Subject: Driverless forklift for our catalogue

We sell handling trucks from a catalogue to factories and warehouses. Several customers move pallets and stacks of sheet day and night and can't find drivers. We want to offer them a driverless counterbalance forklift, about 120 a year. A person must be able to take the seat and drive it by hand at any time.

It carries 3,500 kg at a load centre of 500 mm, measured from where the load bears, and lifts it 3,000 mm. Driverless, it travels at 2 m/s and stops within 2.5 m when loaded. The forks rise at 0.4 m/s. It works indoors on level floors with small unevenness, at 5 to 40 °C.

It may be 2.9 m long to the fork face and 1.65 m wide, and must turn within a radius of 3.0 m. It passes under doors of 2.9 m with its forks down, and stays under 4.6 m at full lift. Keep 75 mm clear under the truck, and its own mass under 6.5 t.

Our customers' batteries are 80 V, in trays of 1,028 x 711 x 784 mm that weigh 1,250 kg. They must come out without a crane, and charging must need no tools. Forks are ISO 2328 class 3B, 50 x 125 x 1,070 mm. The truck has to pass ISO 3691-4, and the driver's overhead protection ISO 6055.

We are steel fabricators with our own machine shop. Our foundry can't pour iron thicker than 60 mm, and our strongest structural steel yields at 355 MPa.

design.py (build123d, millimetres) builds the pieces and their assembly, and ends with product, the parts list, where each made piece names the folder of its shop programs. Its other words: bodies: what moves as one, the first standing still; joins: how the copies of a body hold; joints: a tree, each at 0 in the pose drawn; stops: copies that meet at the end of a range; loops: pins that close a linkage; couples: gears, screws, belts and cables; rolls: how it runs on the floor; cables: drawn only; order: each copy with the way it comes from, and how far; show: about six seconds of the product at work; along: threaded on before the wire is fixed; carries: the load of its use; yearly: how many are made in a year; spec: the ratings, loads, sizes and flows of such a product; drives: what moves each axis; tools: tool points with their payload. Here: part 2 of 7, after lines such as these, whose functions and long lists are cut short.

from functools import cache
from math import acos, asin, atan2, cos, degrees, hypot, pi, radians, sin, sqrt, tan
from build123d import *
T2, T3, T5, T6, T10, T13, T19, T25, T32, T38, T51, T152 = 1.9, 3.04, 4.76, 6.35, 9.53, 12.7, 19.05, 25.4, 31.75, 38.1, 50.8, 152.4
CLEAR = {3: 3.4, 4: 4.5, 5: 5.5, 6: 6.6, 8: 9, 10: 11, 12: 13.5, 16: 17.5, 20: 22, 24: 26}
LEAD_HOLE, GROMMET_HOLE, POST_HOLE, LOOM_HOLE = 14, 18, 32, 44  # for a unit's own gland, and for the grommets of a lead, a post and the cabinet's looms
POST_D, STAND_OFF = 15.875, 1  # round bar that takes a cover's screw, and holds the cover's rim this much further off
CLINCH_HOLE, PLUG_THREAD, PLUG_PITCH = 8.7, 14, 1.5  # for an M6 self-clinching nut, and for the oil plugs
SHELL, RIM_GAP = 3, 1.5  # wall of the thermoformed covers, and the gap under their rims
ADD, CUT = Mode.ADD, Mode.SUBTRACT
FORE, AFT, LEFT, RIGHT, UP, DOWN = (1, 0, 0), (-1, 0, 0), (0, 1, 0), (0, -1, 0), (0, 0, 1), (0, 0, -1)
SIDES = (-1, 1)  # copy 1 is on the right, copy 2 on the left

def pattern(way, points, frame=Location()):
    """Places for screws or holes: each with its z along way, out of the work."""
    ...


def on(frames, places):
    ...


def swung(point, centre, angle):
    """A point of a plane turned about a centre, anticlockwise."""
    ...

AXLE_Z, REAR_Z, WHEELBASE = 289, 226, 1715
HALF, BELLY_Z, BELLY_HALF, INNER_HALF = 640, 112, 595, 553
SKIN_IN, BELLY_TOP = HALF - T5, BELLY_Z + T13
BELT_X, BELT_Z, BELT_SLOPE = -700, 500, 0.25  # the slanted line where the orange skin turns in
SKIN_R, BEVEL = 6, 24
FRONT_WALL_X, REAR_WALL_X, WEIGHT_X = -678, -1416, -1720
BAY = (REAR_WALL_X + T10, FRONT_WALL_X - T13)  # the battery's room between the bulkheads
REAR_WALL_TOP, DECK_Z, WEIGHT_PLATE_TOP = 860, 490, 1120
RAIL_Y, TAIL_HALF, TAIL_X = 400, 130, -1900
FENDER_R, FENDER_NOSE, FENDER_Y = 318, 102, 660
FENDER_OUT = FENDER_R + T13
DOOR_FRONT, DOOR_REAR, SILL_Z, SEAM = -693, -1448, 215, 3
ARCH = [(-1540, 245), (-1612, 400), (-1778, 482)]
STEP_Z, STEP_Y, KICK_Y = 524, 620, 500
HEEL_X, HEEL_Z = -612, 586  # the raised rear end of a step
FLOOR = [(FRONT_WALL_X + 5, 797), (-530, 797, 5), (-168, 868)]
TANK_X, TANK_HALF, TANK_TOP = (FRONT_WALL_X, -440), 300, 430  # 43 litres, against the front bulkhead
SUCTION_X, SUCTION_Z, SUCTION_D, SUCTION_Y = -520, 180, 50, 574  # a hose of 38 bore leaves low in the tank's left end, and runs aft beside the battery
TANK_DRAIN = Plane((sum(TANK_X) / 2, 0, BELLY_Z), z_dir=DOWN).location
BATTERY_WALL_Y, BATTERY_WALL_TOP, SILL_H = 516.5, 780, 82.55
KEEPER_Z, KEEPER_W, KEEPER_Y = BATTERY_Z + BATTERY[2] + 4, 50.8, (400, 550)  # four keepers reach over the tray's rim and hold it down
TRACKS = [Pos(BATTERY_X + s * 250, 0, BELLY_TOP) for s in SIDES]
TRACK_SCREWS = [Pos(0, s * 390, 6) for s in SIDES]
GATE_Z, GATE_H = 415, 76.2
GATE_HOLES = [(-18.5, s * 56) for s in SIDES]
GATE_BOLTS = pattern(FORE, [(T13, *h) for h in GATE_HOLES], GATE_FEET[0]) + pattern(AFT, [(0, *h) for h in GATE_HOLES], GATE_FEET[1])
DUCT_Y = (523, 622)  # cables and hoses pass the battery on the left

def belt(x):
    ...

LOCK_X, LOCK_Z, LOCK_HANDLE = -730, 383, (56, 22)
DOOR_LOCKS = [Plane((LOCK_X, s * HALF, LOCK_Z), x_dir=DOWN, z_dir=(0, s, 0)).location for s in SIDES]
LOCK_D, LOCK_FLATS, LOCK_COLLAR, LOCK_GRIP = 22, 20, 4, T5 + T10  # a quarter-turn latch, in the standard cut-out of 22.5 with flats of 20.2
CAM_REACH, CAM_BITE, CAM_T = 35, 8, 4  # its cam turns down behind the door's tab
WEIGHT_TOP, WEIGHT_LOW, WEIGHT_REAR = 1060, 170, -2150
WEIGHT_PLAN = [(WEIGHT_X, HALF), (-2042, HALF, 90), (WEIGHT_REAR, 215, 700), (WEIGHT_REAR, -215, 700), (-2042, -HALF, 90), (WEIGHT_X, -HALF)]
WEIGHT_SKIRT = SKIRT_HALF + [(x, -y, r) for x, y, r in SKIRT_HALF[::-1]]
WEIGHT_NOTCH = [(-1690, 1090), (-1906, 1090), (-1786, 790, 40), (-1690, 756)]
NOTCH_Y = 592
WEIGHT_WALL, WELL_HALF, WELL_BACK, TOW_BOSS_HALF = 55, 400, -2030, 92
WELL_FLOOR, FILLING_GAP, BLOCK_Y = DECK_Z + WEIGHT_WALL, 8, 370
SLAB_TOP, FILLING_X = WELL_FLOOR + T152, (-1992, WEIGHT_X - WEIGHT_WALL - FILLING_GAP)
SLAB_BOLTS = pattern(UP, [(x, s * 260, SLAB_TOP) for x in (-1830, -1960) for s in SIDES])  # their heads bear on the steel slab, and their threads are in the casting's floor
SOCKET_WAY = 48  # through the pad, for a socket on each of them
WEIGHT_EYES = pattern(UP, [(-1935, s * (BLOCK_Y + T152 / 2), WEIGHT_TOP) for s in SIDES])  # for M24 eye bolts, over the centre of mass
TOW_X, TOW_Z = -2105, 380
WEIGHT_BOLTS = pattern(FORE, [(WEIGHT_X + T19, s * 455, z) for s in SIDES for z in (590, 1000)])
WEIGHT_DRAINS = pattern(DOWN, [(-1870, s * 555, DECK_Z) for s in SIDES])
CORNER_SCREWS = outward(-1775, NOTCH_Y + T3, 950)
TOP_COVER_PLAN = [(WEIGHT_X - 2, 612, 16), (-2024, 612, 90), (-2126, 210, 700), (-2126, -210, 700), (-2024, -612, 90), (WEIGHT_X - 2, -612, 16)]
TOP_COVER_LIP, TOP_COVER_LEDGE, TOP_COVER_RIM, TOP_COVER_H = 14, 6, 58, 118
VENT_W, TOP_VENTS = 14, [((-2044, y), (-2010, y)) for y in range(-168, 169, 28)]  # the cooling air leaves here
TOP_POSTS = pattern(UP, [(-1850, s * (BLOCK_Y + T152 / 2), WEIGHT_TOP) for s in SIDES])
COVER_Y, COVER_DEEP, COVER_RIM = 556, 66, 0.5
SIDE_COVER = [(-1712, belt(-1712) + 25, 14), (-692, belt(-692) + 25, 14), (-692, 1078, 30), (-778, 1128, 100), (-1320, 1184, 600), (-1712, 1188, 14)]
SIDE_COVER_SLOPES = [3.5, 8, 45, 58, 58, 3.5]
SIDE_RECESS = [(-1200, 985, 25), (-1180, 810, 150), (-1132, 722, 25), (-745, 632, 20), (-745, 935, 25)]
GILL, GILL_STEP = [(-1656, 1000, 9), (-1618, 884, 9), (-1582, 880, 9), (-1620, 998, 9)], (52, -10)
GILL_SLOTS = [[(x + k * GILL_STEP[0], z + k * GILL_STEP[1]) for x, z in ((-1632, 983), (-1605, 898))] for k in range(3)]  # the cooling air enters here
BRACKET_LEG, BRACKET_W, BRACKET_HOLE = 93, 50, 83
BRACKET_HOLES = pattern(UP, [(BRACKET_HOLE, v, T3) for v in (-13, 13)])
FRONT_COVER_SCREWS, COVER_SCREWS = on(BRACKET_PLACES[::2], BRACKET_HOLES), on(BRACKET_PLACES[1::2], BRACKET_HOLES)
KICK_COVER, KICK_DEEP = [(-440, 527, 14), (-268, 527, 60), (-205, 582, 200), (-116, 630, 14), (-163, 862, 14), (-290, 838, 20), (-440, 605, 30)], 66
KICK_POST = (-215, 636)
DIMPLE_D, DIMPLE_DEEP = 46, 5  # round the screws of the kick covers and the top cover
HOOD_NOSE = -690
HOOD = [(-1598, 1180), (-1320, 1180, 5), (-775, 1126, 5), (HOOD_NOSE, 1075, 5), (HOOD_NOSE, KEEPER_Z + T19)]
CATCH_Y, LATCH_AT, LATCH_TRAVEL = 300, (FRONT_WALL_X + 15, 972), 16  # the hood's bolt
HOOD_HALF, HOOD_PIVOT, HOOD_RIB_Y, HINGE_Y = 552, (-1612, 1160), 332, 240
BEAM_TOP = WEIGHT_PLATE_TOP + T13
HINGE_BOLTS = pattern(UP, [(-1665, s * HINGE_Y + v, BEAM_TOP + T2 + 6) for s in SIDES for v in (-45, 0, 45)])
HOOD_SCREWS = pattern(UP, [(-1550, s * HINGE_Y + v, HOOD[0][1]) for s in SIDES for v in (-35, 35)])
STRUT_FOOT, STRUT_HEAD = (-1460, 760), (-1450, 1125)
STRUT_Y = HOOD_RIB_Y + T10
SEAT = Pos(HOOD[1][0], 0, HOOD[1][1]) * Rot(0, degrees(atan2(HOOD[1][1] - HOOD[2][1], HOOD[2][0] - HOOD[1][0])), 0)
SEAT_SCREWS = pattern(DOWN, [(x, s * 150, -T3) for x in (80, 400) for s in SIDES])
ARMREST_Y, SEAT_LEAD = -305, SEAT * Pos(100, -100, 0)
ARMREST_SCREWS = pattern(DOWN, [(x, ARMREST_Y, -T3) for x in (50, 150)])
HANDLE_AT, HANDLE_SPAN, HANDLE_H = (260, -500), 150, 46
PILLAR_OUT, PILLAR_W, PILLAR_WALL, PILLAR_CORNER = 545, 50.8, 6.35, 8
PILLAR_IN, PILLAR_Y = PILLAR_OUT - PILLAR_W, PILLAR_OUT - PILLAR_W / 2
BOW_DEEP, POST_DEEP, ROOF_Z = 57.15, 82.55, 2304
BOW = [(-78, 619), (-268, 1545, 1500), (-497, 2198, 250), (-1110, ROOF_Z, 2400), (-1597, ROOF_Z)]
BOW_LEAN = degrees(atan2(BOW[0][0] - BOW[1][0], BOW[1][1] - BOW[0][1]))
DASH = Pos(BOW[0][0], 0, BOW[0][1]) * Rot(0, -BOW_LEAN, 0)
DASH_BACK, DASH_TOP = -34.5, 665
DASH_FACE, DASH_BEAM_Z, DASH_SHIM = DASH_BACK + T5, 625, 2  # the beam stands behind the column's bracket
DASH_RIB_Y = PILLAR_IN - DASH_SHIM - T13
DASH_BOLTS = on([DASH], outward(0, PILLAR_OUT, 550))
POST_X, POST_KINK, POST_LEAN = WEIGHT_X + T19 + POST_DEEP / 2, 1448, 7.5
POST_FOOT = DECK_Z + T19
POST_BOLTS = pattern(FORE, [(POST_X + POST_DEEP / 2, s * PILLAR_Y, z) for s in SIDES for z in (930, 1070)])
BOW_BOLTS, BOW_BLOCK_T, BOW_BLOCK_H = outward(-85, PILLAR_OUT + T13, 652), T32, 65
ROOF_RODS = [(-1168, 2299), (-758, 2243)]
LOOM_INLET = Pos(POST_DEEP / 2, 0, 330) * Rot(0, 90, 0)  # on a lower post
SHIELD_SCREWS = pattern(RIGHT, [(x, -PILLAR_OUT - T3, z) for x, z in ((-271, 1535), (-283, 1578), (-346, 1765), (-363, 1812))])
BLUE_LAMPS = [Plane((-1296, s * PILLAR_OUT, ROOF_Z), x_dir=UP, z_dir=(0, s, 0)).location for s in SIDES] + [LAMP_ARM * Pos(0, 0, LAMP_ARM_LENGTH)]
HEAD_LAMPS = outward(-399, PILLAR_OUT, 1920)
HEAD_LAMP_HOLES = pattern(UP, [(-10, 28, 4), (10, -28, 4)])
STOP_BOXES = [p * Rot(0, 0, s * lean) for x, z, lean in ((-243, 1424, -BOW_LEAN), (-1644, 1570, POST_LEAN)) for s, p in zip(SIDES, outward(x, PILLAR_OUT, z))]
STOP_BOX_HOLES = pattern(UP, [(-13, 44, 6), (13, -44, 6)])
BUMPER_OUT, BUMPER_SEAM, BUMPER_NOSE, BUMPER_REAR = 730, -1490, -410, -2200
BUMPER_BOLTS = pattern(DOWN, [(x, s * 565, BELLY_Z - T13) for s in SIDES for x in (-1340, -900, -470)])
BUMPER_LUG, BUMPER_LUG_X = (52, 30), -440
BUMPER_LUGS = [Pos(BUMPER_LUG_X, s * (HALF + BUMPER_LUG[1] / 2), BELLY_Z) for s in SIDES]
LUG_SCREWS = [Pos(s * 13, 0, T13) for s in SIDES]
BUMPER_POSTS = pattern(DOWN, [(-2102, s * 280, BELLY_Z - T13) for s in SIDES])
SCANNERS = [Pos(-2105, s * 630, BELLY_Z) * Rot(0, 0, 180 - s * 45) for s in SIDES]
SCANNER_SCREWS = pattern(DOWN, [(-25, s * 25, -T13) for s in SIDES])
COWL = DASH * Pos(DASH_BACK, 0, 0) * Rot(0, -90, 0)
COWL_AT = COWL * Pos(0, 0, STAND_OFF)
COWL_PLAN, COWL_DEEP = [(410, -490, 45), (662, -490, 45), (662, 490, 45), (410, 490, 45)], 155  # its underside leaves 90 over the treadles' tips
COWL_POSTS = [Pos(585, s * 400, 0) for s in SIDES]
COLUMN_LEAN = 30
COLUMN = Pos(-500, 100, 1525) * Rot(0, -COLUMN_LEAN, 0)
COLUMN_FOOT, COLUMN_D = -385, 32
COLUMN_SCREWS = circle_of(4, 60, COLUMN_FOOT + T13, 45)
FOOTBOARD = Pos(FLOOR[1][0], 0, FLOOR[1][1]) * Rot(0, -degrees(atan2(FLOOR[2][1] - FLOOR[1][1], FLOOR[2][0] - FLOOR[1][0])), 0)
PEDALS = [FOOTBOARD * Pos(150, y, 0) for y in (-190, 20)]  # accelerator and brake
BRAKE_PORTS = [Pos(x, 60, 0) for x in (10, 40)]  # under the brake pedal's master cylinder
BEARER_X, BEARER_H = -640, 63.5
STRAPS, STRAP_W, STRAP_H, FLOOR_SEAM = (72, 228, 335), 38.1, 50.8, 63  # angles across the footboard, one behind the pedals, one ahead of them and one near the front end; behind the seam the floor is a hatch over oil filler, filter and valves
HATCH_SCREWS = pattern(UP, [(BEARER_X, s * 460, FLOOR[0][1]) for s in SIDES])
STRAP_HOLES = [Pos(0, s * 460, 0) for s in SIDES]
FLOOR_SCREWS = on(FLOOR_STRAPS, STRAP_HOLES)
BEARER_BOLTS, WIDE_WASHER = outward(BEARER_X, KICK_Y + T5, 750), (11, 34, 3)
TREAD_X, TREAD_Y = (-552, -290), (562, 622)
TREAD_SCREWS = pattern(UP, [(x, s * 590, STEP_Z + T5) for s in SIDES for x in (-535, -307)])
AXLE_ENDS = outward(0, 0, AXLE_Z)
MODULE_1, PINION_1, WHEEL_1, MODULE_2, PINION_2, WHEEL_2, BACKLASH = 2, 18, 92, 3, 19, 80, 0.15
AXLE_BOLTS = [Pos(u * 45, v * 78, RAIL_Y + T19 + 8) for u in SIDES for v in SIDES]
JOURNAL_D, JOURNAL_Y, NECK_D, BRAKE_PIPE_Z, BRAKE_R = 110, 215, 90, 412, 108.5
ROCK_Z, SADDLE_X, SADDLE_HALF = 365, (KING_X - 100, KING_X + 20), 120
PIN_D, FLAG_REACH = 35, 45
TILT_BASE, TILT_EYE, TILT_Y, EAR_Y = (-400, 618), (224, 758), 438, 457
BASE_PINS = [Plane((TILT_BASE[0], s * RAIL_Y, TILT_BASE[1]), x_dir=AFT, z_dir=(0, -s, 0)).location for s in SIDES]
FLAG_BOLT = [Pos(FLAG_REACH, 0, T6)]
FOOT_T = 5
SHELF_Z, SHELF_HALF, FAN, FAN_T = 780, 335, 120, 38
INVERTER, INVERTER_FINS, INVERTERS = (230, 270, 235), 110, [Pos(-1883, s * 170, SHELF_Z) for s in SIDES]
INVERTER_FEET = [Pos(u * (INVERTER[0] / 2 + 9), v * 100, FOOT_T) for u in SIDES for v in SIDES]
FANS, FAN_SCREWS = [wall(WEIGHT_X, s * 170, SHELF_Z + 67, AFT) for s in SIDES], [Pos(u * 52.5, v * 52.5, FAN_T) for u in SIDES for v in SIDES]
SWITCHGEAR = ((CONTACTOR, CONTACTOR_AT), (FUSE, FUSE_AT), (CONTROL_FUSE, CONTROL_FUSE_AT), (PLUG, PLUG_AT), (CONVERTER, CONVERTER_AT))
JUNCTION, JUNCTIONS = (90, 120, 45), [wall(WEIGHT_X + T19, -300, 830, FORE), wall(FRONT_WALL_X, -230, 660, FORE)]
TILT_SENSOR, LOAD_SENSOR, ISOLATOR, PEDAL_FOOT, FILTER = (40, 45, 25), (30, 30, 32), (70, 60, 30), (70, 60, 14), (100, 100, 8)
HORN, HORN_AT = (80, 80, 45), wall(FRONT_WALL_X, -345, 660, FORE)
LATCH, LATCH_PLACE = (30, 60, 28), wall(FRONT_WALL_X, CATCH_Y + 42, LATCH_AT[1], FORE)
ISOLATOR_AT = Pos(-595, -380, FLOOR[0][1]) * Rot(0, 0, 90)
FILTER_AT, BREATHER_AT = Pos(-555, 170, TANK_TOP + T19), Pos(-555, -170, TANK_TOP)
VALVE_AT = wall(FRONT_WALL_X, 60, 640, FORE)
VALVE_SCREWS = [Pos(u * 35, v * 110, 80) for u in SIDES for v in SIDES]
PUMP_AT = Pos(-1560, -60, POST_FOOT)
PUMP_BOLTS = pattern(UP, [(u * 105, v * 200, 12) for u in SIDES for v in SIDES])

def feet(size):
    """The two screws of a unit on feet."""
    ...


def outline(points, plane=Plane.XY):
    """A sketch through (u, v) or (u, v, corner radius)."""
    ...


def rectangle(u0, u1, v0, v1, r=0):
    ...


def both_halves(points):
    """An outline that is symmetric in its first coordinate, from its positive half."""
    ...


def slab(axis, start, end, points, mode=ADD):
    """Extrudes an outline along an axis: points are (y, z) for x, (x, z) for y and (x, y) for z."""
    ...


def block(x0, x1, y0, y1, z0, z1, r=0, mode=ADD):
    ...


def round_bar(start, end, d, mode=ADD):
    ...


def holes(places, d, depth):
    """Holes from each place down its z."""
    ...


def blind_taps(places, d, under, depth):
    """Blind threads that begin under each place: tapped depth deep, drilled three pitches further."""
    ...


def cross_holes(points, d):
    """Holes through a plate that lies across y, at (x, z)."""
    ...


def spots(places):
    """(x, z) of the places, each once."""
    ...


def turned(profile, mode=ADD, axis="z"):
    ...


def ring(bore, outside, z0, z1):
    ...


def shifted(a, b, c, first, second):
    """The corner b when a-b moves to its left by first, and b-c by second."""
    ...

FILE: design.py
def strip(path, t):
    """The section of a bent sheet: one face follows path (u, v, inner radius), the other lies t to its left."""
    near, far = [], []
    for k, p in enumerate(path):
        if k in (0, len(path) - 1):
            a, b = (path[0], path[1]) if k == 0 else (path[-2], path[-1])
            way = (Vector(*b[:2]) - Vector(*a[:2])).normalized()
            near.append(p[:2])
            far.append((p[0] - way.Y * t, p[1] + way.X * t))
            continue
        a, c = path[k - 1], path[k + 1]
        leftward = (p[0] - a[0]) * (c[1] - p[1]) - (p[1] - a[1]) * (c[0] - p[0]) > 0
        near.append((*p[:2], p[2] + t * leftward))
        far.append((*shifted(a, p, c, t, t), p[2] + t * (not leftward)))
    return near + far[::-1]


def flange(start, end, out, inward, t, r, angle, length):
    """An edge flange on the sheet's outer face from start to end: it leaves along out and bends toward inward."""
    plane = Plane(start, x_dir=out, z_dir=Vector(out).cross(Vector(inward)))
    a, reach = radians(angle), (r + t) * tan(radians(angle) / 2)
    path = [(0, 0), (reach, 0, r), (reach + (reach + length) * cos(a), (reach + length) * sin(a))]
    way = Vector(end) - Vector(start)
    extrude(outline(strip(path, t), plane), amount=way.length, dir=way.normalized())


def moved_in(points, by, less=0):
    """An anticlockwise outline with each side moved in by its own amount, and its corner radii smaller by less."""
    count = len(points)
    by = by if isinstance(by, list) else [by] * count
    return [(*shifted(points[k - 1], p, points[(k + 1) % count], by[k - 1], by[k]), p[2] - less if len(p) > 2 else 0) for k, p in enumerate(points)]


def tapered(*levels, plane=Plane.XY):
    """A solid with straight sides through outlines at heights: (z, points)."""
    return Solid.make_loft([outline(points, plane.offset(z)).outer_wire() for z, points in levels], ruled=True)


def tub(points, deep, slopes, edge, wall=0, rim=RIM_GAP):
    """The body of a formed cover, open at z = rim, with each side drawn in by its slope; with wall, the room inside it, run on past the rim."""
    off = [wall * hypot(1, s / deep) for s in slopes]
    solid = tapered(*((z, moved_in(points, [s * z / deep + o for s, o in zip(slopes, off)], wall)) for z in (rim - 2 * wall, deep - wall)))
    return solid.fillet(edge - wall, solid.faces().sort_by(Axis.Z)[-1].edges())


def dent(points, top, deep, slope, wall=0):
    """What a recess takes from the face of a cover at z = top; with wall, from the room under it."""
    off = wall * hypot(1, slope / deep)
    return tapered(*((top - d, moved_in(points, slope * d / deep - off, slope * d / deep - off)) for d in (deep + wall, -1)))


def dimple(x, y, top, wall=0):
    """What the round recess for a screw takes from the face of a cover at z = top; with wall, from the room under it."""
    rim, deep = DIMPLE_D / 2 + sqrt(2) * wall, DIMPLE_DEEP + wall
    return Solid.make_cone(rim - deep, rim + 1, deep + 1, Plane((x, y, top - deep)))


def tooth_outline(module, count, thinner):
    """Involute teeth of 20 degrees, the first on +x."""
    pitch, pressure = module * count / 2, radians(20)
    base, tip, root = pitch * cos(pressure), pitch + module, pitch - 1.25 * module

    def half(r):
        a = acos(min(base / r, 1))
        return (pi * module / 2 - thinner) / (2 * pitch) + tan(pressure) - pressure - tan(a) + a

    low = max(base, root)
    flank = [low, (low + tip) / 2, tip] if count > 30 else [low, low + (tip - low) * 0.15, low + (tip - low) * 0.4, low + (tip - low) * 0.7, tip]
    edges = []
    for k in range(count):
        middle = 2 * pi * k / count
        spot = lambda r, a: Vector(r * cos(middle + a), r * sin(middle + a))
        for side in SIDES:
            edges += [Edge.make_three_point_arc(*(spot(r, side * half(r)) for r in flank[j : j + 3])) for j in range(0, len(flank) - 1, 2)]
            if low > root:
                edges.append(Edge.make_line(spot(root, side * half(low)), spot(low, side * half(low))))
        edges.append(Edge.make_line(spot(tip, -half(tip)), spot(tip, half(tip))))
        edges.append(Edge.make_line(spot(root, half(low)), spot(root, 2 * pi / count - half(low))))
    return Face(Wire(edges))


def cut_teeth(module, count, z0, z1, thinner=BACKLASH):
    gaps = Face(Wire.make_circle(module * (count / 2 + 2)), [tooth_outline(module, count, thinner).outer_wire()])
    extrude(Pos(0, 0, z0) * gaps, amount=z1 - z0, dir=UP, mode=CUT)


def spline_bore(module, count):
    """The hole that takes a hobbed spline, with play on the flanks and at the tips."""
    return scale(tooth_outline(module, count, -0.02), 1 + 0.08 / (module * count), mode=Mode.PRIVATE)


def cut_spline(module, count, z0, z1):
    extrude(Pos(0, 0, z0) * spline_bore(module, count), amount=z1 - z0, dir=UP, mode=CUT)


def slots(lines, width, top, deep):
    """Slots between (x, y) ends, down from z = top."""
    with BuildSketch(Plane.XY.offset(top), mode=Mode.PRIVATE) as sketch:
        for a, b in lines:
            SlotCenterPoint(((a[0] + b[0]) / 2, (a[1] + b[1]) / 2), b, width)
    extrude(sketch.sketch, amount=deep, dir=DOWN, mode=CUT)


def key_slot(width, floor, z0, z1, mode=CUT, height=20):
    """The seat of a DIN 6885 A key on the +x side of a shaft."""
    slab("x", floor, floor + height, rectangle(-width / 2, width / 2, z0, z1, width / 2), mode)


def hexagon(across):
    return [swung((across / sqrt(3), 0), (0, 0), 60 * k) for k in range(6)]


def box_section(deep, plane):
    """Guard tube, deep along the plane's x."""
    wires = [outline(rectangle(-deep / 2 + t, deep / 2 - t, -PILLAR_W / 2 + t, PILLAR_W / 2 - t, PILLAR_CORNER - t), plane).outer_wire() for t in (0, PILLAR_WALL)]
    return Face(wires[0], wires[1:])


def bent_line(path, plane=Plane.XZ):
    """The open centre line through (u, v) or (u, v, radius)."""
    closed = outline(path, plane).outer_wire().edges()
    ends = [plane.from_local_coords(p[:2]) for p in (path[0], path[-1])]
    return Wire([e for e in closed if (e.position_at(0.5) - (ends[0] + ends[1]) / 2).length > 1e-3])


def mirrored(piece, plane):
    with BuildPart() as p:
        add(piece.mirror(plane))
    return p.part


def turned_piece(profile):
    with BuildPart() as p:
        turned(profile)
    return p.part


# ---------------------------------------------------------------- frame
def make_belly_plate():
    with BuildPart() as p:
        block(REAR_WALL_X, -FENDER_OUT, -BELLY_HALF, BELLY_HALF, BELLY_Z, BELLY_TOP)
        holes(BUMPER_BOLTS, 10, 30)
        holes([TANK_DRAIN], PLUG_THREAD, T13)
        holes(on(TRACKS, TRACK_SCREWS), 10, 30)
    return p.part


def make_main_rail():
    """Takes the drive axle in its slot, and the tilt cylinder's base on its lug."""
    x, z = TILT_BASE
    slot = NECK_D / 2 + 1
    with BuildPart() as p:
        slab("y", 0, T19, [(FRONT_WALL_X, BELLY_TOP), (-60, BELLY_TOP), (100, 175, 20), (100, 560, 20), (30, 614), (-80, 604), (-330, 566), (x + 48, 566), (x + 42, z + 42, 40), (FRONT_WALL_X, z + 42)])
        slab("y", 0, T19, rectangle(-slot, 200, AXLE_Z - slot, AXLE_Z + slot, slot), CUT)
        slab("y", 0, T19, rectangle(-650, -510, 440, 530, 25), CUT)  # way for cables and hoses
        slab("y", 0, T19, rectangle(-435, -375, 250, 330, 20), CUT)  # way for the traction motor's cables
        cross_holes([(SUCTION_X, SUCTION_Z)], SUCTION_D + 14)
        cross_holes(spots(on(AXLE_ENDS, AXLE_BOLTS)), CLEAR[20])
        cross_holes([(0, BRAKE_PIPE_Z)], 13.5)
        cross_holes([TILT_BASE], PIN_D)
        cross_holes(spots(on(BASE_PINS, FLAG_BOLT)), 10)
    return p.part


def make_tilt_lug():
    x, z = TILT_BASE
    with BuildPart() as p:
        slab("y", 0, T19, [(FRONT_WALL_X, z - 60), (x + 42, z - 42, 40), (x + 42, z + 42, 40), (FRONT_WALL_X, z + 42)])
        cross_holes([TILT_BASE], PIN_D)
    return p.part


def bulkhead(x, low, top, *dip):
    return both_halves([(SKIN_IN, low), (SKIN_IN, belt(x) - 6), (INNER_HALF, belt(x) - 6), (INNER_HALF, top), *dip])


def make_front_bulkhead():
    with BuildPart() as p:
        slab("x", BAY[1], FRONT_WALL_X, bulkhead(FRONT_WALL_X, BELLY_TOP, KEEPER_Z))
        slab("x", BAY[1], FRONT_WALL_X, rectangle(*DUCT_Y, SUCTION_Z - SUCTION_D / 2 - 5, 350, 15), CUT)
        holes(FRONT_COVER_SCREWS, 6, 30)
        holes(GATE_BOLTS[2:], 16, 30)
        holes(on([VALVE_AT], VALVE_SCREWS), 8, 100)
        for size, at in ((JUNCTION, JUNCTIONS[1]), (HORN, HORN_AT), (LATCH, LATCH_PLACE)):
            holes(on([at], feet(size)), 6, 20)
    return p.part


def make_rear_bulkhead():
    """Low in the middle, where the pump unit lifts out."""
    with BuildPart() as p:
        slab("x", REAR_WALL_X, BAY[0], bulkhead(BAY[0], BELLY_TOP, KEEPER_Z, (KEEPER_Y[0], KEEPER_Z), (KEEPER_Y[0], REAR_WALL_TOP, 30)))
        slab("x", REAR_WALL_X, BAY[0], rectangle(*DUCT_Y, 525, 652, 15), CUT)
        holes(COVER_SCREWS, 6, 20)
        holes(GATE_BOLTS[:2], 16, 30)
    return p.part


def make_battery_wall():
    """Carries the frame's bending moment on the left, as sill and gate do on the right."""
    with BuildPart() as p:
        block(*BAY, BATTERY_WALL_Y, BATTERY_WALL_Y + T6, BELLY_TOP, BATTERY_WALL_TOP)
    return p.part


def make_battery_sill():
    with BuildPart() as p:
        block(*BAY, -BATTERY_WALL_Y - T25, -BATTERY_WALL_Y, BELLY_TOP, BELLY_TOP + SILL_H)
    return p.part


def make_battery_gate():
    """Shuts the battery in and ties the bulkheads; its feet are tacked to it in the welded frame."""
    with BuildPart() as p:
        block(BAY[0] + T13, BAY[1] - T13, -BATTERY_WALL_Y - T25, -BATTERY_WALL_Y, GATE_Z - GATE_H / 2, GATE_Z + GATE_H / 2)
    return p.part


def make_gate_foot():
    """The front one carries the right door's tab."""
    reach = BATTERY_WALL_Y - SKIN_IN + T10
    with BuildPart() as p:
        slab("x", 0, T13, [(0, -75), (0, 75), (-38, 75, 10), (reach, 5), (reach, -55), (-38, -75, 10)])
        holes(pattern(FORE, [(T13, *h) for h in GATE_HOLES]), CLEAR[16], T13)
    return p.part


def make_battery_keeper():
    with BuildPart() as p:
        block(0, KEEPER_W, 0, KEEPER_Y[1] - KEEPER_Y[0], KEEPER_Z, KEEPER_Z + T19)
    return p.part


def make_deck():
    with BuildPart() as p:
        block(WEIGHT_X, REAR_WALL_X, -SKIN_IN, SKIN_IN, DECK_Z, POST_FOOT)
        holes(on([PUMP_AT], PUMP_BOLTS), 12, 40)
        block(-1500, -1430, 165, 235, DECK_Z, POST_FOOT, 20, CUT)  # way to the steer axle
    return p.part


def make_tail_plate():
    with BuildPart() as p:
        block(TAIL_X, REAR_WALL_X, -TAIL_HALF, TAIL_HALF, DECK_Z - T19, DECK_Z)
    return p.part


def make_axle_hanger():
    top = DECK_Z - T19
    with BuildPart() as p:
        slab("x", 0, T25, both_halves([(42, ROCK_Z - 42, 30), (100, top)]))
        holes(pattern(FORE, [(T25, 0, ROCK_Z)]), PIN_D, T25)
        holes(pattern(FORE, [(T25, 0, ROCK_Z + FLAG_REACH)]), 10, T25)
    return p.part


def make_weight_plate():
    """Carries the counterweight, with the switchgear on its front and the fans and the inverters' shelf on its back."""
    with BuildPart() as p:
        slab("x", WEIGHT_X, WEIGHT_X + T19, bulkhead(WEIGHT_X + T19, POST_FOOT, WEIGHT_PLATE_TOP))
        slab("x", WEIGHT_X, WEIGHT_X + T19, rectangle(-45, 45, 690, 955, 20), CUT)
        holes(WEIGHT_BOLTS, CLEAR[24], T19)
        holes(POST_BOLTS, 12, 120)
        holes(FANS, FAN - 8, T19)
        holes(on(FANS, FAN_SCREWS), 4, FAN_T + T19)
        for size, at in (*SWITCHGEAR, (JUNCTION, JUNCTIONS[0])):
            holes(on([at], feet(size)), 6, 40)
    return p.part


def make_top_beam():
    with BuildPart() as p:
        block(WEIGHT_X, -1615, -490, 490, WEIGHT_PLATE_TOP, BEAM_TOP)
        holes(HINGE_BOLTS, 8, 30)
    return p.part


def make_strut_lug():
    x, z = STRUT_FOOT
    with BuildPart() as p:
        slab("y", HOOD_RIB_Y, STRUT_Y, [(REAR_WALL_X, z - 45), (REAR_WALL_X, z + 35), (x - 18, z + 18, 14), (x - 18, z - 18, 14)])
        cross_holes([STRUT_FOOT], 8)
    return p.part


def make_fender():
    top = AXLE_Z + FENDER_OUT
    with BuildPart() as p:
        slab("y", 0, FENDER_Y - RAIL_Y - T19, strip([(FENDER_NOSE, top), (-FENDER_OUT, top, FENDER_R), (-FENDER_OUT, BELLY_Z)], T13))
    return p.part


TRIM_T, TRIM_W, TRIM_SWEEP = 10, 56, 27
TRIM_START = Plane((0, 0, AXLE_Z), x_dir=AFT, z_dir=UP).rotated((0, 47, 0))


def make_fender_trim():
    with BuildPart() as p:
        with BuildSketch(TRIM_START):
            with Locations((FENDER_OUT + TRIM_T / 2, -TRIM_W / 2)):
                Rectangle(TRIM_T, TRIM_W)
        revolve(axis=Axis((0, 0, AXLE_Z), LEFT), revolution_arc=TRIM_SWEEP)
    return p.part


def belt_bevel(x0, x1):
    rise = Vector(BELT_SLOPE, 0, 1).normalized()
    flange((x0, -HALF, belt(x0)), (x1, -HALF, belt(x1)), rise, LEFT, T5, SKIN_R, 45, 20)


@cache
def make_right_skin():
    low, nose, tail = BELLY_Z + SKIN_R + T5, -313, WEIGHT_X + 2
    front, rear = DOOR_FRONT + SEAM, DOOR_REAR - SEAM
    with BuildPart() as p:
        slab("y", -HALF, -SKIN_IN, [(ARCH[0][0], low), (-FENDER_OUT, low), (-FENDER_OUT, AXLE_Z), (-290, AXLE_Z), (nose, belt(nose)), (front, belt(front)), (front, SILL_Z - SEAM), (rear, SILL_Z - SEAM), (rear, belt(rear)), (tail, belt(tail)), *ARCH[::-1]])
        cross_holes([(0, AXLE_Z)], 2 * FENDER_OUT)
        belt_bevel(tail, rear)
        belt_bevel(front, nose)
        flange((-1480, -HALF, low), (-FENDER_OUT, -HALF, low), DOWN, LEFT, T5, SKIN_R, 90, HALF - BELLY_HALF - SKIN_R - T5)
    return p.part


def make_left_skin():
    return mirrored(make_right_skin(), Plane.XZ)


@cache
def make_right_door():
    with BuildPart() as p:
        slab("y", -HALF, -SKIN_IN, [(DOOR_REAR, SILL_Z), (DOOR_FRONT, SILL_Z), (DOOR_FRONT, belt(DOOR_FRONT)), (DOOR_REAR, belt(DOOR_REAR))])
        belt_bevel(DOOR_REAR, DOOR_FRONT)
        with BuildSketch(Plane(DOOR_LOCKS[0])):
            Circle(LOCK_D / 2 + 0.25)
            Rectangle(LOCK_FLATS + 0.2, LOCK_FLATS + 0.2, mode=Mode.INTERSECT)
        extrude(amount=-T5, mode=CUT)
    return p.part


def make_left_door():
    return mirrored(make_right_door(), Plane.XZ)


def make_door_tab():
    """The door shuts against it, and the latch's cam grips its lower leg."""
    x, z, leg = LOCK_X, LOCK_Z, LOCK_Z - CAM_REACH + CAM_BITE
    with BuildPart() as p:
        slab("y", 0, T10, [(x - 22, leg - 28, 8), (BAY[1], leg - 28), (BAY[1], z + 20), (x + 18, z + 20, 8), (x + 18, leg, 6), (x - 22, leg, 8)])
    return p.part


def make_kick_wall():
    under = [(x, z - T3 - 0.06 * k) for k, (x, z, *_) in enumerate(FLOOR)]
    edge = [(DASH * Pos(DASH_BACK, 0, s)).position for s in (-40, 258)]
    with BuildPart() as p:
        slab("y", 0, T5, [(FRONT_WALL_X, STEP_Z - 25), (-200, STEP_Z - 25), *((e.X, e.Z) for e in edge), (under[2][0], under[2][1] - 0.2), (under[1][0], under[1][1] - 0.1), (FRONT_WALL_X, under[0][1])])
        cross_holes([(0, AXLE_Z)], 2 * FENDER_OUT)
        cross_holes(spots(BEARER_BOLTS), CLEAR[10])
    return p.part


@cache
def make_right_step():
    low, nose = STEP_Z - 3 - T3, -sqrt(FENDER_OUT**2 - (STEP_Z - T3 - AXLE_Z) ** 2)
    with BuildPart() as p:
        slab("x", -600, nose - 6, strip([(-STEP_Y + 20, STEP_Z), (-STEP_Y, STEP_Z, 3), (-STEP_Y, 400)], T3))
        slab("y", -STEP_Y - 1, -STEP_Y + 5, [(-601, belt(-601) + BEVEL), (-601, 390), (-200, 390), (-200, low - 12), (nose - 6, low - 12), (-306, belt(-306) + BEVEL)], CUT)
        cross_holes([(0, AXLE_Z)], 2 * FENDER_OUT)
        slab("y", -STEP_Y + 3 + T3, -KICK_Y - T5, strip([(nose, STEP_Z), (HEEL_X, STEP_Z, 3), (HEEL_X, HEEL_Z, 3), (FRONT_WALL_X, HEEL_Z)], T3))
        slab("x", FRONT_WALL_X, HEEL_X - 10, strip([(-STEP_Y + 20, HEEL_Z), (-STEP_Y, HEEL_Z, 3), (-STEP_Y, STEP_Z)], T3))
        holes(TREAD_SCREWS, CLINCH_HOLE, 10)
    return p.part


def make_left_step():
    return mirrored(make_right_step(), Plane.XZ)


def make_step_tread():
    half = (TREAD_Y[1] - TREAD_Y[0]) / 2
    with BuildPart() as p:
        block(*TREAD_X, -half, half, 0, T5, 10)
        with BuildSketch():
            with Locations((sum(TREAD_X) / 2, 0)), GridLocations(20, 0, 10, 1):
                SlotOverall(40, 9, rotation=90)
        extrude(amount=T5, mode=CUT)
        holes(pattern(UP, [(x, 0, T5) for x, _ in spots(TREAD_SCREWS)]), CLEAR[6], T5)
    return p.part


def make_dash_plate():
    """In the frame of the front pillars."""
    with BuildPart() as p:
        slab("x", DASH_BACK, DASH_BACK + T5, both_halves([(380, 10), (380, 175, 15), (KICK_Y + T5, 175), (KICK_Y + T5, 258), (492, 275), (492, DASH_TOP, 30)]))  # its edge at 175 clears the hoses on the tilt cylinders
        slab("x", DASH_BACK, DASH_BACK + T5, rectangle(-130, 130, 40, 110, 20), CUT)  # way to the mast
        slab("x", DASH_BACK, DASH_BACK + T5, rectangle(55, 145, 415, 470, 15), CUT)  # way to the steering unit
    return p.part


def make_dash_rib():
    """Stiffens the dash plate's edge, and is bolted to the pillar beside it; in the frame of the front pillars."""
    with BuildPart() as p:
        block(DASH_FACE, DASH_FACE + PILLAR_W, 0, T13, 185, DASH_BEAM_Z + PILLAR_W / 2)
        cross_holes(spots(on([DASH.inverse()], DASH_BOLTS)), 10)
    return p.part


def make_dash_beam():
    with BuildPart() as p:
        cross_tube(DASH_RIB_Y)
    return p.part


def make_floor_bearer():
    top = FLOOR[0][1] - T3
    with BuildPart() as p:
        block(BEARER_X - 12.7, BEARER_X + 12.7, -KICK_Y, KICK_Y, top - BEARER_H, top)
        blind_taps(BEARER_BOLTS, 10, T5, 24)
        blind_taps(HATCH_SCREWS, 6, T3, 16)
    return p.part


def make_floor_strap():
    """An angle; it is fitted with its long leg down, at its front edge."""
    with BuildPart() as p:
        slab("y", -KICK_Y, KICK_Y, [(0, 0), (STRAP_W, 0), (STRAP_W, T6), (T6, T6), (T6, STRAP_H), (0, STRAP_H)])
        holes(on([Pos(STRAP_W / 2, 0, T6)], STRAP_HOLES), 6, T6)
    return p.part


def make_floor_plate():
    """Carries the pedals; in the frame of the footboard."""
    local = [FOOTBOARD.inverse()]
    with BuildPart() as p:
        block(FLOOR_SEAM, hypot(FLOOR[2][0] - FLOOR[1][0], FLOOR[2][1] - FLOOR[1][1]), -KICK_Y - T5, KICK_Y + T5, -T3, 0)
        holes(on(local, FLOOR_SCREWS), CLEAR[6], T3)
        holes(on(on(local, PEDALS), feet(PEDAL_FOOT)), CLINCH_HOLE, 10)
        holes(on(local, PEDALS + on(PEDALS[1:], BRAKE_PORTS)), LEAD_HOLE, T3)
    return p.part


def make_floor_hatch():
    """Its front edge rests on the rear strap."""
    edge = (FOOTBOARD * Pos(FLOOR_SEAM - 1, 0, 0)).position
    with BuildPart() as p:
        slab("y", -KICK_Y - T5, KICK_Y + T5, strip([(edge.X, edge.Z), FLOOR[1], FLOOR[0]], T3))
        holes(HATCH_SCREWS, CLEAR[6], T3)
        holes(on([ISOLATOR_AT], feet(ISOLATOR)), CLINCH_HOLE, 10)
        holes([ISOLATOR_AT], LEAD_HOLE, T3)
    return p.part


def make_tank_shell():
    with BuildPart() as p:
        slab("y", -TANK_HALF, TANK_HALF, strip([(TANK_X[1], BELLY_TOP), (TANK_X[1], TANK_TOP, 5), (TANK_X[0], TANK_TOP)], T3))
        holes([FILTER_AT], 72, T19 + T3)
        holes([BREATHER_AT], 34, T3)
    return p.part


def make_filter_flange():
    """Seats the filter's O-ring; its threads are blind, so that no oil passes them."""
    with BuildPart() as p:
        block(-75, 75, -52, 52, -T19, 0, 25)
        holes([Location()], 72, T19)
        blind_taps(feet(FILTER), 6, FOOT_T, 10)
    return p.part


def make_tank_end():
    with BuildPart() as p:
        slab("y", 0, T3, [(TANK_X[0], BELLY_TOP), (TANK_X[1] + 6, BELLY_TOP), (TANK_X[1] + 6, TANK_TOP + 6, 10), (TANK_X[0], TANK_TOP + 6)])
    return p.part


def make_suction_end():
    with BuildPart() as p:
        add(make_tank_end())
        cross_holes([(SUCTION_X, SUCTION_Z)], 45)
    return p.part


def make_bow_lug():
    x, z = spots(BOW_BOLTS)[0]
    with BuildPart() as p:
        slab("y", 0, T13, [(x - 20, 580), (x + 34, 580), (x + 22, z + 26, 20), (x - 30, z + 26, 20)])
        cross_holes([(0, AXLE_Z)], 2 * FENDER_OUT)
        cross_holes([(x, z)], CLEAR[16])
    return p.part


def post(length, ends):
    """Round bar that takes a cover's screw."""
    with BuildPart() as p:
        Cylinder(POST_D / 2, length, align=(Align.CENTER, Align.CENTER, Align.MIN))
        blind_taps([Pos(0, 0, length), Rot(180, 0, 0)][:ends], 6, 0, 16)
    return p.part


def make_kick_post():
    return post(STAND_OFF + KICK_DEEP - DIMPLE_DEEP - SHELL, 1)


def make_cowl_post():
    return post(STAND_OFF + COWL_DEEP - SHELL, 1)


def make_top_cover_post():
    return post(STAND_OFF + TOP_COVER_H - DIMPLE_DEEP - SHELL, 2)


def make_column_bracket():
    """In the frame of the column."""
    reach = (COWL.inverse() * COLUMN * Pos(0, 0, COLUMN_FOOT)).position.Z / cos(radians(COLUMN_LEAN - BOW_LEAN))
    with BuildPart() as p:
        slab("z", COLUMN_FOOT, COLUMN_FOOT + T13, [(-42, -45, 15), (reach, -70), (reach, 70), (-42, 45, 15)])
        holes([Pos(0, 0, COLUMN_FOOT + T13)], COLUMN_D + 2, T13)
        holes(COLUMN_SCREWS, CLEAR[8], T13)
    return p.part


# ---------------------------------------------------------------- counterweight
def weight_form():
    """The casting's outer form, parted at the top of the wheel well."""
    shoulder = [10] * 5 + [0]
    upper = tapered((DECK_Z, WEIGHT_PLAN), (WEIGHT_TOP - 36, moved_in(WEIGHT_PLAN, shoulder)), (WEIGHT_TOP, moved_in(WEIGHT_PLAN, [26] * 5 + [0])))
    rib = rectangle(TOW_X - 10, TOW_X + 36, -30, 30, 14)  # ahead of the tow pin
    return upper, tapered((WEIGHT_LOW, moved_in(WEIGHT_SKIRT, 9)), (DECK_Z, WEIGHT_SKIRT)) + tapered((TOW_Z - 95, moved_in(rib, 5)), (DECK_Z, rib))


def well_plan(lean):
    """The inside of the walls; two flanges at the front take the bolts."""
    (x, y, _), *rear, _ = moved_in(WEIGHT_PLAN, [WEIGHT_WALL + lean] * 5 + [WEIGHT_WALL], WEIGHT_WALL)
    flange = [(WEIGHT_X + 1, WELL_HALF, 0), (x, WELL_HALF, 12), (x, y, 20)]
    return flange + rear + [(u, -v, r) for u, v, r in flange[::-1]]


def weight_hollows():
    """What the cores leave: the well, open at the front and on top, the side notches and seams, and the towing pockets."""
    well = tapered((WELL_FLOOR, well_plan(1)), (WEIGHT_TOP + 1, well_plan(11)))
    notch_wall = Solid.extrude(outline([(WEIGHT_X, 735), (-1806, 764, 60), (-1946, 1100), (WEIGHT_X, 1100)], Plane.XZ.offset(NOTCH_Y - WEIGHT_WALL)), (0, -100, 0))
    tow_boss = Solid.extrude(outline(rectangle(-TOW_BOSS_HALF, TOW_BOSS_HALF, DECK_Z, TOW_Z + 460, 40), Plane.YZ.offset(WEIGHT_REAR)), (WELL_BACK - WEIGHT_REAR, 0, 0))
    well -= [notch_wall, notch_wall.mirror(Plane.XZ), tow_boss]
    notch = tapered((NOTCH_Y, moved_in(WEIGHT_NOTCH, [0, 24, 24, 0])), (HALF + 2, WEIGHT_NOTCH), plane=Plane.XZ)
    seam = Solid.extrude(outline([(WEIGHT_X + 1, 770), (WEIGHT_X + 1, DECK_Z - 1), (ARCH[2][0] - 2, DECK_Z - 1)], Plane.XZ.offset(SKIN_IN - 12)), (0, -30, 0))
    front = [well, notch, seam, notch.mirror(Plane.XZ), seam.mirror(Plane.XZ)]
    rear = [Solid.extrude(outline(rectangle(-55, 55, *z, 20), Plane.YZ.offset(WEIGHT_REAR - 1)), (96, 0, 0)) for z in ((TOW_Z - 45, TOW_Z + 45), (TOW_Z + 145, TOW_Z + 420))]
    rear.append(Solid.make_cylinder(17, 250, Plane((TOW_X, 0, TOW_Z - 100))))
    return front, rear


def make_counterweight():
    with BuildPart() as p:
        add(weight_form())
        for hollows in weight_hollows():
            add(hollows, mode=CUT)
        holes(WEIGHT_BOLTS, 24, T19 + WEIGHT_WALL)
        holes(WEIGHT_DRAINS, 25, WEIGHT_WALL)
        holes(on(SLAB_BOLTS, [Pos(0, 0, -T152)]), 20, WEIGHT_WALL)
        blind_taps(CORNER_SCREWS, 6, T3, 16)
        blind_taps(BUMPER_POSTS, 16, WEIGHT_LOW - BELLY_Z + T13, 34)
    return p.part

def make_weight_slab():
    """Covers the floor of the counterweight's well."""
    (rear, front), side, mouth, boss = FILLING_X, NOTCH_Y - WEIGHT_WALL - FILLING_GAP, WELL_HALF - FILLING_GAP, TOW_BOSS_HALF + FILLING_GAP
    half = [(WEIGHT_X - FILLING_GAP, mouth), (front, mouth), (front, side), (rear, side), (-2068, 215), (-2068, boss), (WELL_BACK + FILLING_GAP, boss)]
    with BuildPart() as p:
        slab("z", WELL_FLOOR, SLAB_TOP, [(x, s * y, 8) for s in (1, -1) for x, y in half[::s]])
        holes(SLAB_BOLTS, CLEAR[20], T152)
    return p.part


def make_weight_block():
    """Stands on the slab beside the inverters; it takes an eye bolt and a post of the top cover."""
    eye, post = (Pos(places[0].position.X, T152 / 2, WEIGHT_TOP) for places in (WEIGHT_EYES, TOP_POSTS))
    with BuildPart() as p:
        slab("y", 0, T152, rectangle(*FILLING_X, SLAB_TOP, WEIGHT_TOP, 8))
        blind_taps([eye], 24, 0, 48)
        blind_taps([post], 6, 0, 16)
    return p.part


def make_weight_pad():
    """Lies on the slab, under the inverters' shelf."""
    half = SHELF_HALF - T6 - FILLING_GAP
    with BuildPart() as p:
        block(WELL_BACK + 2 * FILLING_GAP, WEIGHT_X - 40, -half, half, SLAB_TOP, SLAB_TOP + T51, 8)
        holes(on(SLAB_BOLTS, [Pos(0, 0, T51)]), SOCKET_WAY, T51)
    return p.part


def make_inverter_shelf():
    """Stands out from the weight plate into the counterweight's well."""
    with BuildPart() as p:
        slab("x", WELL_BACK + 12, WEIGHT_X, strip([(SHELF_HALF, SHELF_Z - 70), (SHELF_HALF, SHELF_Z, 10), (-SHELF_HALF, SHELF_Z, 10), (-SHELF_HALF, SHELF_Z - 70)], T6))
        block(WEIGHT_X - 45, WEIGHT_X + 20, -30, 30, SHELF_Z - T6, SHELF_Z, 12, CUT)  # way for the signal leads
        holes(on(INVERTERS, INVERTER_FEET), 6, 20)
    return p.part


def make_corner_panel():
    with BuildPart() as p:
        slab("y", 0, T3, [(WEIGHT_X - 1, WEIGHT_TOP - 2), (-1864, WEIGHT_TOP - 2), (-1766, 814, 40), (WEIGHT_X - 1, 797)])
        cross_holes(spots(CORNER_SCREWS), CLEAR[6])
    return p.part


TOW_PIN = [(0, -225), (15, -225, 4), (15, 0), (24, 0), (24, 22, 3), (0, 22)]


def make_tow_pin():
    return turned_piece(TOW_PIN)


# ---------------------------------------------------------------- covers; z is the way that they leave the tool
def side_cover_body(wall):
    with BuildPart() as p:
        add(tub(SIDE_COVER, COVER_DEEP, SIDE_COVER_SLOPES, 12, wall, COVER_RIM))
        add(dent(moved_in(SIDE_RECESS, 0, -8), COVER_DEEP, 15, 22, wall), mode=CUT)
        with Locations(*[(k * GILL_STEP[0], k * GILL_STEP[1]) for k in range(3)]):
            add(dent(GILL, COVER_DEEP, 5, 7, wall), mode=CUT)
        fillet([e for w in p.faces().sort_by(Axis.Z)[-1].inner_wires() for e in w.edges()], 9 - wall)
    return p.part


@cache
def make_right_side_cover():
    with BuildPart() as p:
        add(side_cover_body(0))
        add(side_cover_body(SHELL), mode=CUT)
        slots(GILL_SLOTS, VENT_W, COVER_DEEP, 10)
    return p.part


def make_left_side_cover():
    return mirrored(make_right_side_cover(), Plane.XY)


def kick_cover_body(wall):
    return tub(KICK_COVER, KICK_DEEP, [3.5, 3.5, 3.5, 3.5, 8, 42, 42], 8, wall, COVER_RIM) - dimple(*KICK_POST, KICK_DEEP, wall)


@cache
def make_right_kick_cover():
    with BuildPart() as p:
        add(kick_cover_body(0))
        add(kick_cover_body(SHELL), mode=CUT)
        holes([Pos(*KICK_POST, KICK_DEEP - DIMPLE_DEEP)], CLEAR[6], SHELL)
    return p.part


def make_left_kick_cover():
    return mirrored(make_right_kick_cover(), Plane.XY)


def top_cover_body(wall):
    """A lip, an upright band, then a wide bevel on all sides but the front."""
    lip, crease = TOP_COVER_LIP - 0.4 * wall, TOP_COVER_RIM - 0.4 * wall
    inset = lambda by, front: moved_in(TOP_COVER_PLAN, [by] * 5 + [front], wall)
    solid = tapered(
        (RIM_GAP - 2 * wall, inset(wall, wall)), (lip, inset(1.1 + wall, 1.1 + wall)), (lip + 2 * TOP_COVER_LEDGE, inset(1.1 + TOP_COVER_LEDGE + wall, 1.8 + wall)),
        (crease, inset(3 + TOP_COVER_LEDGE + wall, 3.6 + wall)), (TOP_COVER_H - wall, inset(62 + 0.4 * wall, 18 + 0.8 * wall)),
    )
    solid = solid.fillet(14 - wall, [e for e in solid.edges() if abs(e.center().Z - crease) < 1])
    solid = solid.fillet(12 - wall, solid.faces().sort_by(Axis.Z)[-1].edges())
    return solid - [dimple(s.position.X, s.position.Y, TOP_COVER_H, wall) for s in TOP_POSTS]


def make_top_cover():
    with BuildPart() as p:
        add(top_cover_body(0))
        add(top_cover_body(SHELL), mode=CUT)
        holes([Pos(s.position.X, s.position.Y, TOP_COVER_H - DIMPLE_DEEP) for s in TOP_POSTS], CLEAR[6], SHELL)
        slots(TOP_VENTS, VENT_W, TOP_COVER_H, SHELL)
    return p.part


def cowl_body(wall):
    with BuildPart() as p:
        add(tub(COWL_PLAN, COWL_DEEP, [30, 22, 30, 130], 14, wall))
        add(dent(rectangle(554, 620, -350, -40, 26), COWL_DEEP, 14, 18, wall), mode=CUT)  # tray
        fillet(p.faces().sort_by(Axis.Z)[-1].inner_wires()[0].edges(), 10 - wall)
    return p.part


def make_cowl():
    with BuildPart() as p:
        add(cowl_body(0))
        add(cowl_body(SHELL), mode=CUT)
        holes(on([Pos(0, 0, COWL_DEEP)], COWL_POSTS), CLEAR[6], SHELL)
        holes([COWL_AT.inverse() * COLUMN * Pos(0, 0, -325)], COLUMN_D + 4, 30)
    return p.part


COLUMN_COVER = [(-365, -26, 76, 52), (-250, -28, 92, 56), (-175, -32, 102, 62), (-130, -58, 100, 78), (-78, -66, 88, 82)]  # z, back, front, half width
KEY_SEAT = (42, -209, 66)  # x, z, and how far its face is from the middle


def make_column_cover():
    """In the frame of the column."""
    sections = lambda t: [outline(rectangle(back + t, front - t, t - half, half - t, 22 - t), Plane.XY.offset(z - t * (k == 4))) for k, (z, back, front, half) in enumerate(COLUMN_COVER)]
    rim = COLUMN.inverse() * COWL * Pos(COWL_PLAN[1][0] + 2, 0, 0) * Rot(0, 90 - degrees(atan2(22, COWL_DEEP)), 0)
    with BuildPart() as p:
        loft(sections(0))
        round_bar((KEY_SEAT[0], 0, KEY_SEAT[1]), (KEY_SEAT[0], -KEY_SEAT[2], KEY_SEAT[1]), 34)  # the key switch's seat, left blind: the key is on the right pillar
        holes([Plane((KEY_SEAT[0], -KEY_SEAT[2], KEY_SEAT[1]), z_dir=RIGHT).location], 24, 3)
        loft(sections(3), mode=CUT)
        round_bar((0, 0, -240), (0, 0, -200), COLUMN_D + 24)
        round_bar((0, 0, -400), (0, 0, 0), COLUMN_D + 0.5, CUT)
        round_bar((-50, 0, -220), (0, 0, -220), CLEAR[6], CUT)
        round_bar((-50, 0, -220), (-26, 0, -220), 13, CUT)
        split(bisect_by=Plane(rim), keep=Keep.TOP)
    return p.part


def make_cover_bracket():
    """Bonded inside a cover; its leg is screwed to the frame."""
    with BuildPart() as p:
        slab("y", -BRACKET_W / 2, BRACKET_W / 2, strip([(0, 50), (0, 0, 6), (BRACKET_LEG, 0)], T3))
        holes(BRACKET_HOLES, CLEAR[6], T3)
    return p.part


def make_cover_spacer():
    """Bonded under a front bracket's leg; in the bracket's frame."""
    with BuildPart() as p:
        block(BRACKET_HOLE - T19 / 2, BRACKET_HOLE + T19 / 2, -BRACKET_W / 2, BRACKET_W / 2, -T13, 0)
        holes(BRACKET_HOLES, CLEAR[6], T3 + T13)
    return p.part


def make_rain_cover():
    top = BEAM_TOP + T2
    with BuildPart() as p:
        slab("y", -490, 490, strip([(-1611, top - 24), (-1611, top, 2), (WEIGHT_X, top)], T2))
        holes(HINGE_BOLTS, CLEAR[8], 10)
    return p.part


def make_hood():
    with BuildPart() as p:
        slab("y", -HOOD_HALF, HOOD_HALF, strip(HOOD[::-1], T3))
        holes(HOOD_SCREWS, CLEAR[8], T3)
        holes(on([SEAT], SEAT_SCREWS + ARMREST_SCREWS), CLEAR[8], T3)
        holes([SEAT_LEAD], GROMMET_HOLE, T3)
    return p.part


def make_hood_rib():
    under = [q[:2] for q in strip(HOOD[::-1], T3)[5:8]]
    x, z = STRUT_HEAD
    heel = [a + (b - a) * 0.98 for a, b in zip(under[1], under[2])]
    with BuildPart() as p:
        slab("y", 0, T10, [(-1590, under[0][1]), (under[1][0], under[1][1], 6), heel, (heel[0], heel[1] - 40, 10), (HOOD[1][0], z + 5), (x + 50, z + 5), (x, z - 28, 20), (x - 50, z + 14), (-1590, under[0][1] - 30)])
        cross_holes([STRUT_HEAD], 8)
    return p.part


def make_hood_catch():
    """Hangs from the hood's nose in front of the bulkhead, and takes the hood's bolt."""
    x, z = LATCH_AT
    with BuildPart() as p:
        slab("y", CATCH_Y, CATCH_Y + T10, [(HOOD_NOSE, 1068), (HOOD_NOSE, KEEPER_Z + T19), (x - 13, KEEPER_Z + 6), (x - 13, z - 16, 10), (x + 15, z - 16, 10), (x + 15, 1045, 20)])
        cross_holes([LATCH_AT], 14)
    return p.part


HANDLE = [(0, 0), (0, HANDLE_H, 18), (HANDLE_SPAN, HANDLE_H, 18), (HANDLE_SPAN, 0)]


def make_hood_handle():
    with BuildPart() as p:
        sweep(Face(Wire.make_circle(T13 / 2)), bent_line(HANDLE))
    return p.part


# ---------------------------------------------------------------- bumper
def make_side_bumper():
    """Drawn for the left side; the right one is the same plate turned over."""
    with BuildPart() as p:
        slab("z", -T13 / 2, T13 / 2, [(BUMPER_SEAM, 660), (-1400, 535), (BUMPER_NOSE, 535), (BUMPER_NOSE, BUMPER_OUT, 20), (BUMPER_SEAM, BUMPER_OUT)])
        holes([Pos(b.position.X, b.position.Y, T13 / 2) for b in BUMPER_BOLTS[3:]], CLEAR[10], T13)
        holes([Pos(0, 0, -BELLY_Z - T13 / 2) * s for s in on(BUMPER_LUGS[1:], LUG_SCREWS)], 8, T13)
    return p.part


def make_bumper_lug():
    length, width = BUMPER_LUG
    with BuildPart() as p:
        block(-length / 2, length / 2, -width / 2, width / 2, 0, T13)
        holes(LUG_SCREWS, CLEAR[8], T13)
    return p.part


def make_rear_bumper():
    half = [(BUMPER_REAR, BUMPER_OUT, 110), (BUMPER_SEAM, BUMPER_OUT), (BUMPER_SEAM, 660), (-1580, 684, 60), (-1900, 684, 80), (-2035, 500, 100)]
    with BuildPart() as p:
        slab("z", BELLY_Z - T13, BELLY_Z, half + [(q[0], -q[1], *q[2:]) for q in half[::-1]])
        holes(BUMPER_POSTS, CLEAR[16], T13)
        holes(on(SCANNERS, SCANNER_SCREWS), CLEAR[6], T13)
    return p.part


def make_bumper_post():
    with BuildPart() as p:
        ring(T19, T38, 0, WEIGHT_LOW - BELLY_Z)
    return p.part


# ---------------------------------------------------------------- overhead guard
def bow_body():
    start = Plane((BOW[0][0], 0, BOW[0][1]), x_dir=DASH.x_axis.direction, z_dir=DASH.z_axis.direction)
    sweep(box_section(BOW_DEEP, start), bent_line(BOW))


def guard_bow(side):
    """Front pillar and roof rail in one bent tube; side is -1 for the right."""
    at = Pos(0, -side * PILLAR_Y, 0)
    k = (side + 1) // 2
    with BuildPart() as p:
        bow_body()
        holes([at * BOW_BOLTS[k]], CLEAR[16], T13 + 10)
        cross_holes(ROOF_RODS, CLEAR[12])
        cross_holes(spots(DASH_BOLTS), CLEAR[10])
        holes([at * BLUE_LAMPS[k]], 6, 10)
        holes(on([at * HEAD_LAMPS[k]], head_lamp_holes(side)), 6, 14)
        holes(on([at * STOP_BOXES[k]], STOP_BOX_HOLES), 5, 16)
        holes([at * STOP_BOXES[k]], LEAD_HOLE, PILLAR_W)
        if side < 0:
            holes(on([at], SHIELD_SCREWS), 6, 13)
    return p.part


def make_bow_block():
    """Welded into a bow's foot to take its bolt; in the frame of the front pillars."""
    bolt = (DASH.inverse() * BOW_BOLTS[0]).position
    with BuildPart() as p:
        block(-T38 / 2, T38 / 2, 0, BOW_BLOCK_T, 0, BOW_BLOCK_H)
        cross_holes([(bolt.X, bolt.Z)], 16)
    return p.part


def head_lamp_holes(side):
    return [Pos(h.position.X, -side * h.position.Y, h.position.Z) for h in HEAD_LAMP_HOLES]


def make_right_bow():
    return guard_bow(-1)


def make_left_bow():
    return guard_bow(1)


def make_lower_post():
    with BuildPart() as p:
        extrude(box_section(POST_DEEP, Plane.XY), amount=POST_KINK - POST_FOOT + 10)
        split(bisect_by=Plane(Pos(0, 0, POST_KINK - POST_FOOT) * Rot(0, POST_LEAN / 2, 0)), keep=Keep.BOTTOM)
        holes([Pos(-POST_X, -PILLAR_Y, -POST_FOOT) * b for b in POST_BOLTS[2:]], CLEAR[12], POST_DEEP)
        holes([LOOM_INLET], POST_HOLE, 10)
    return p.part
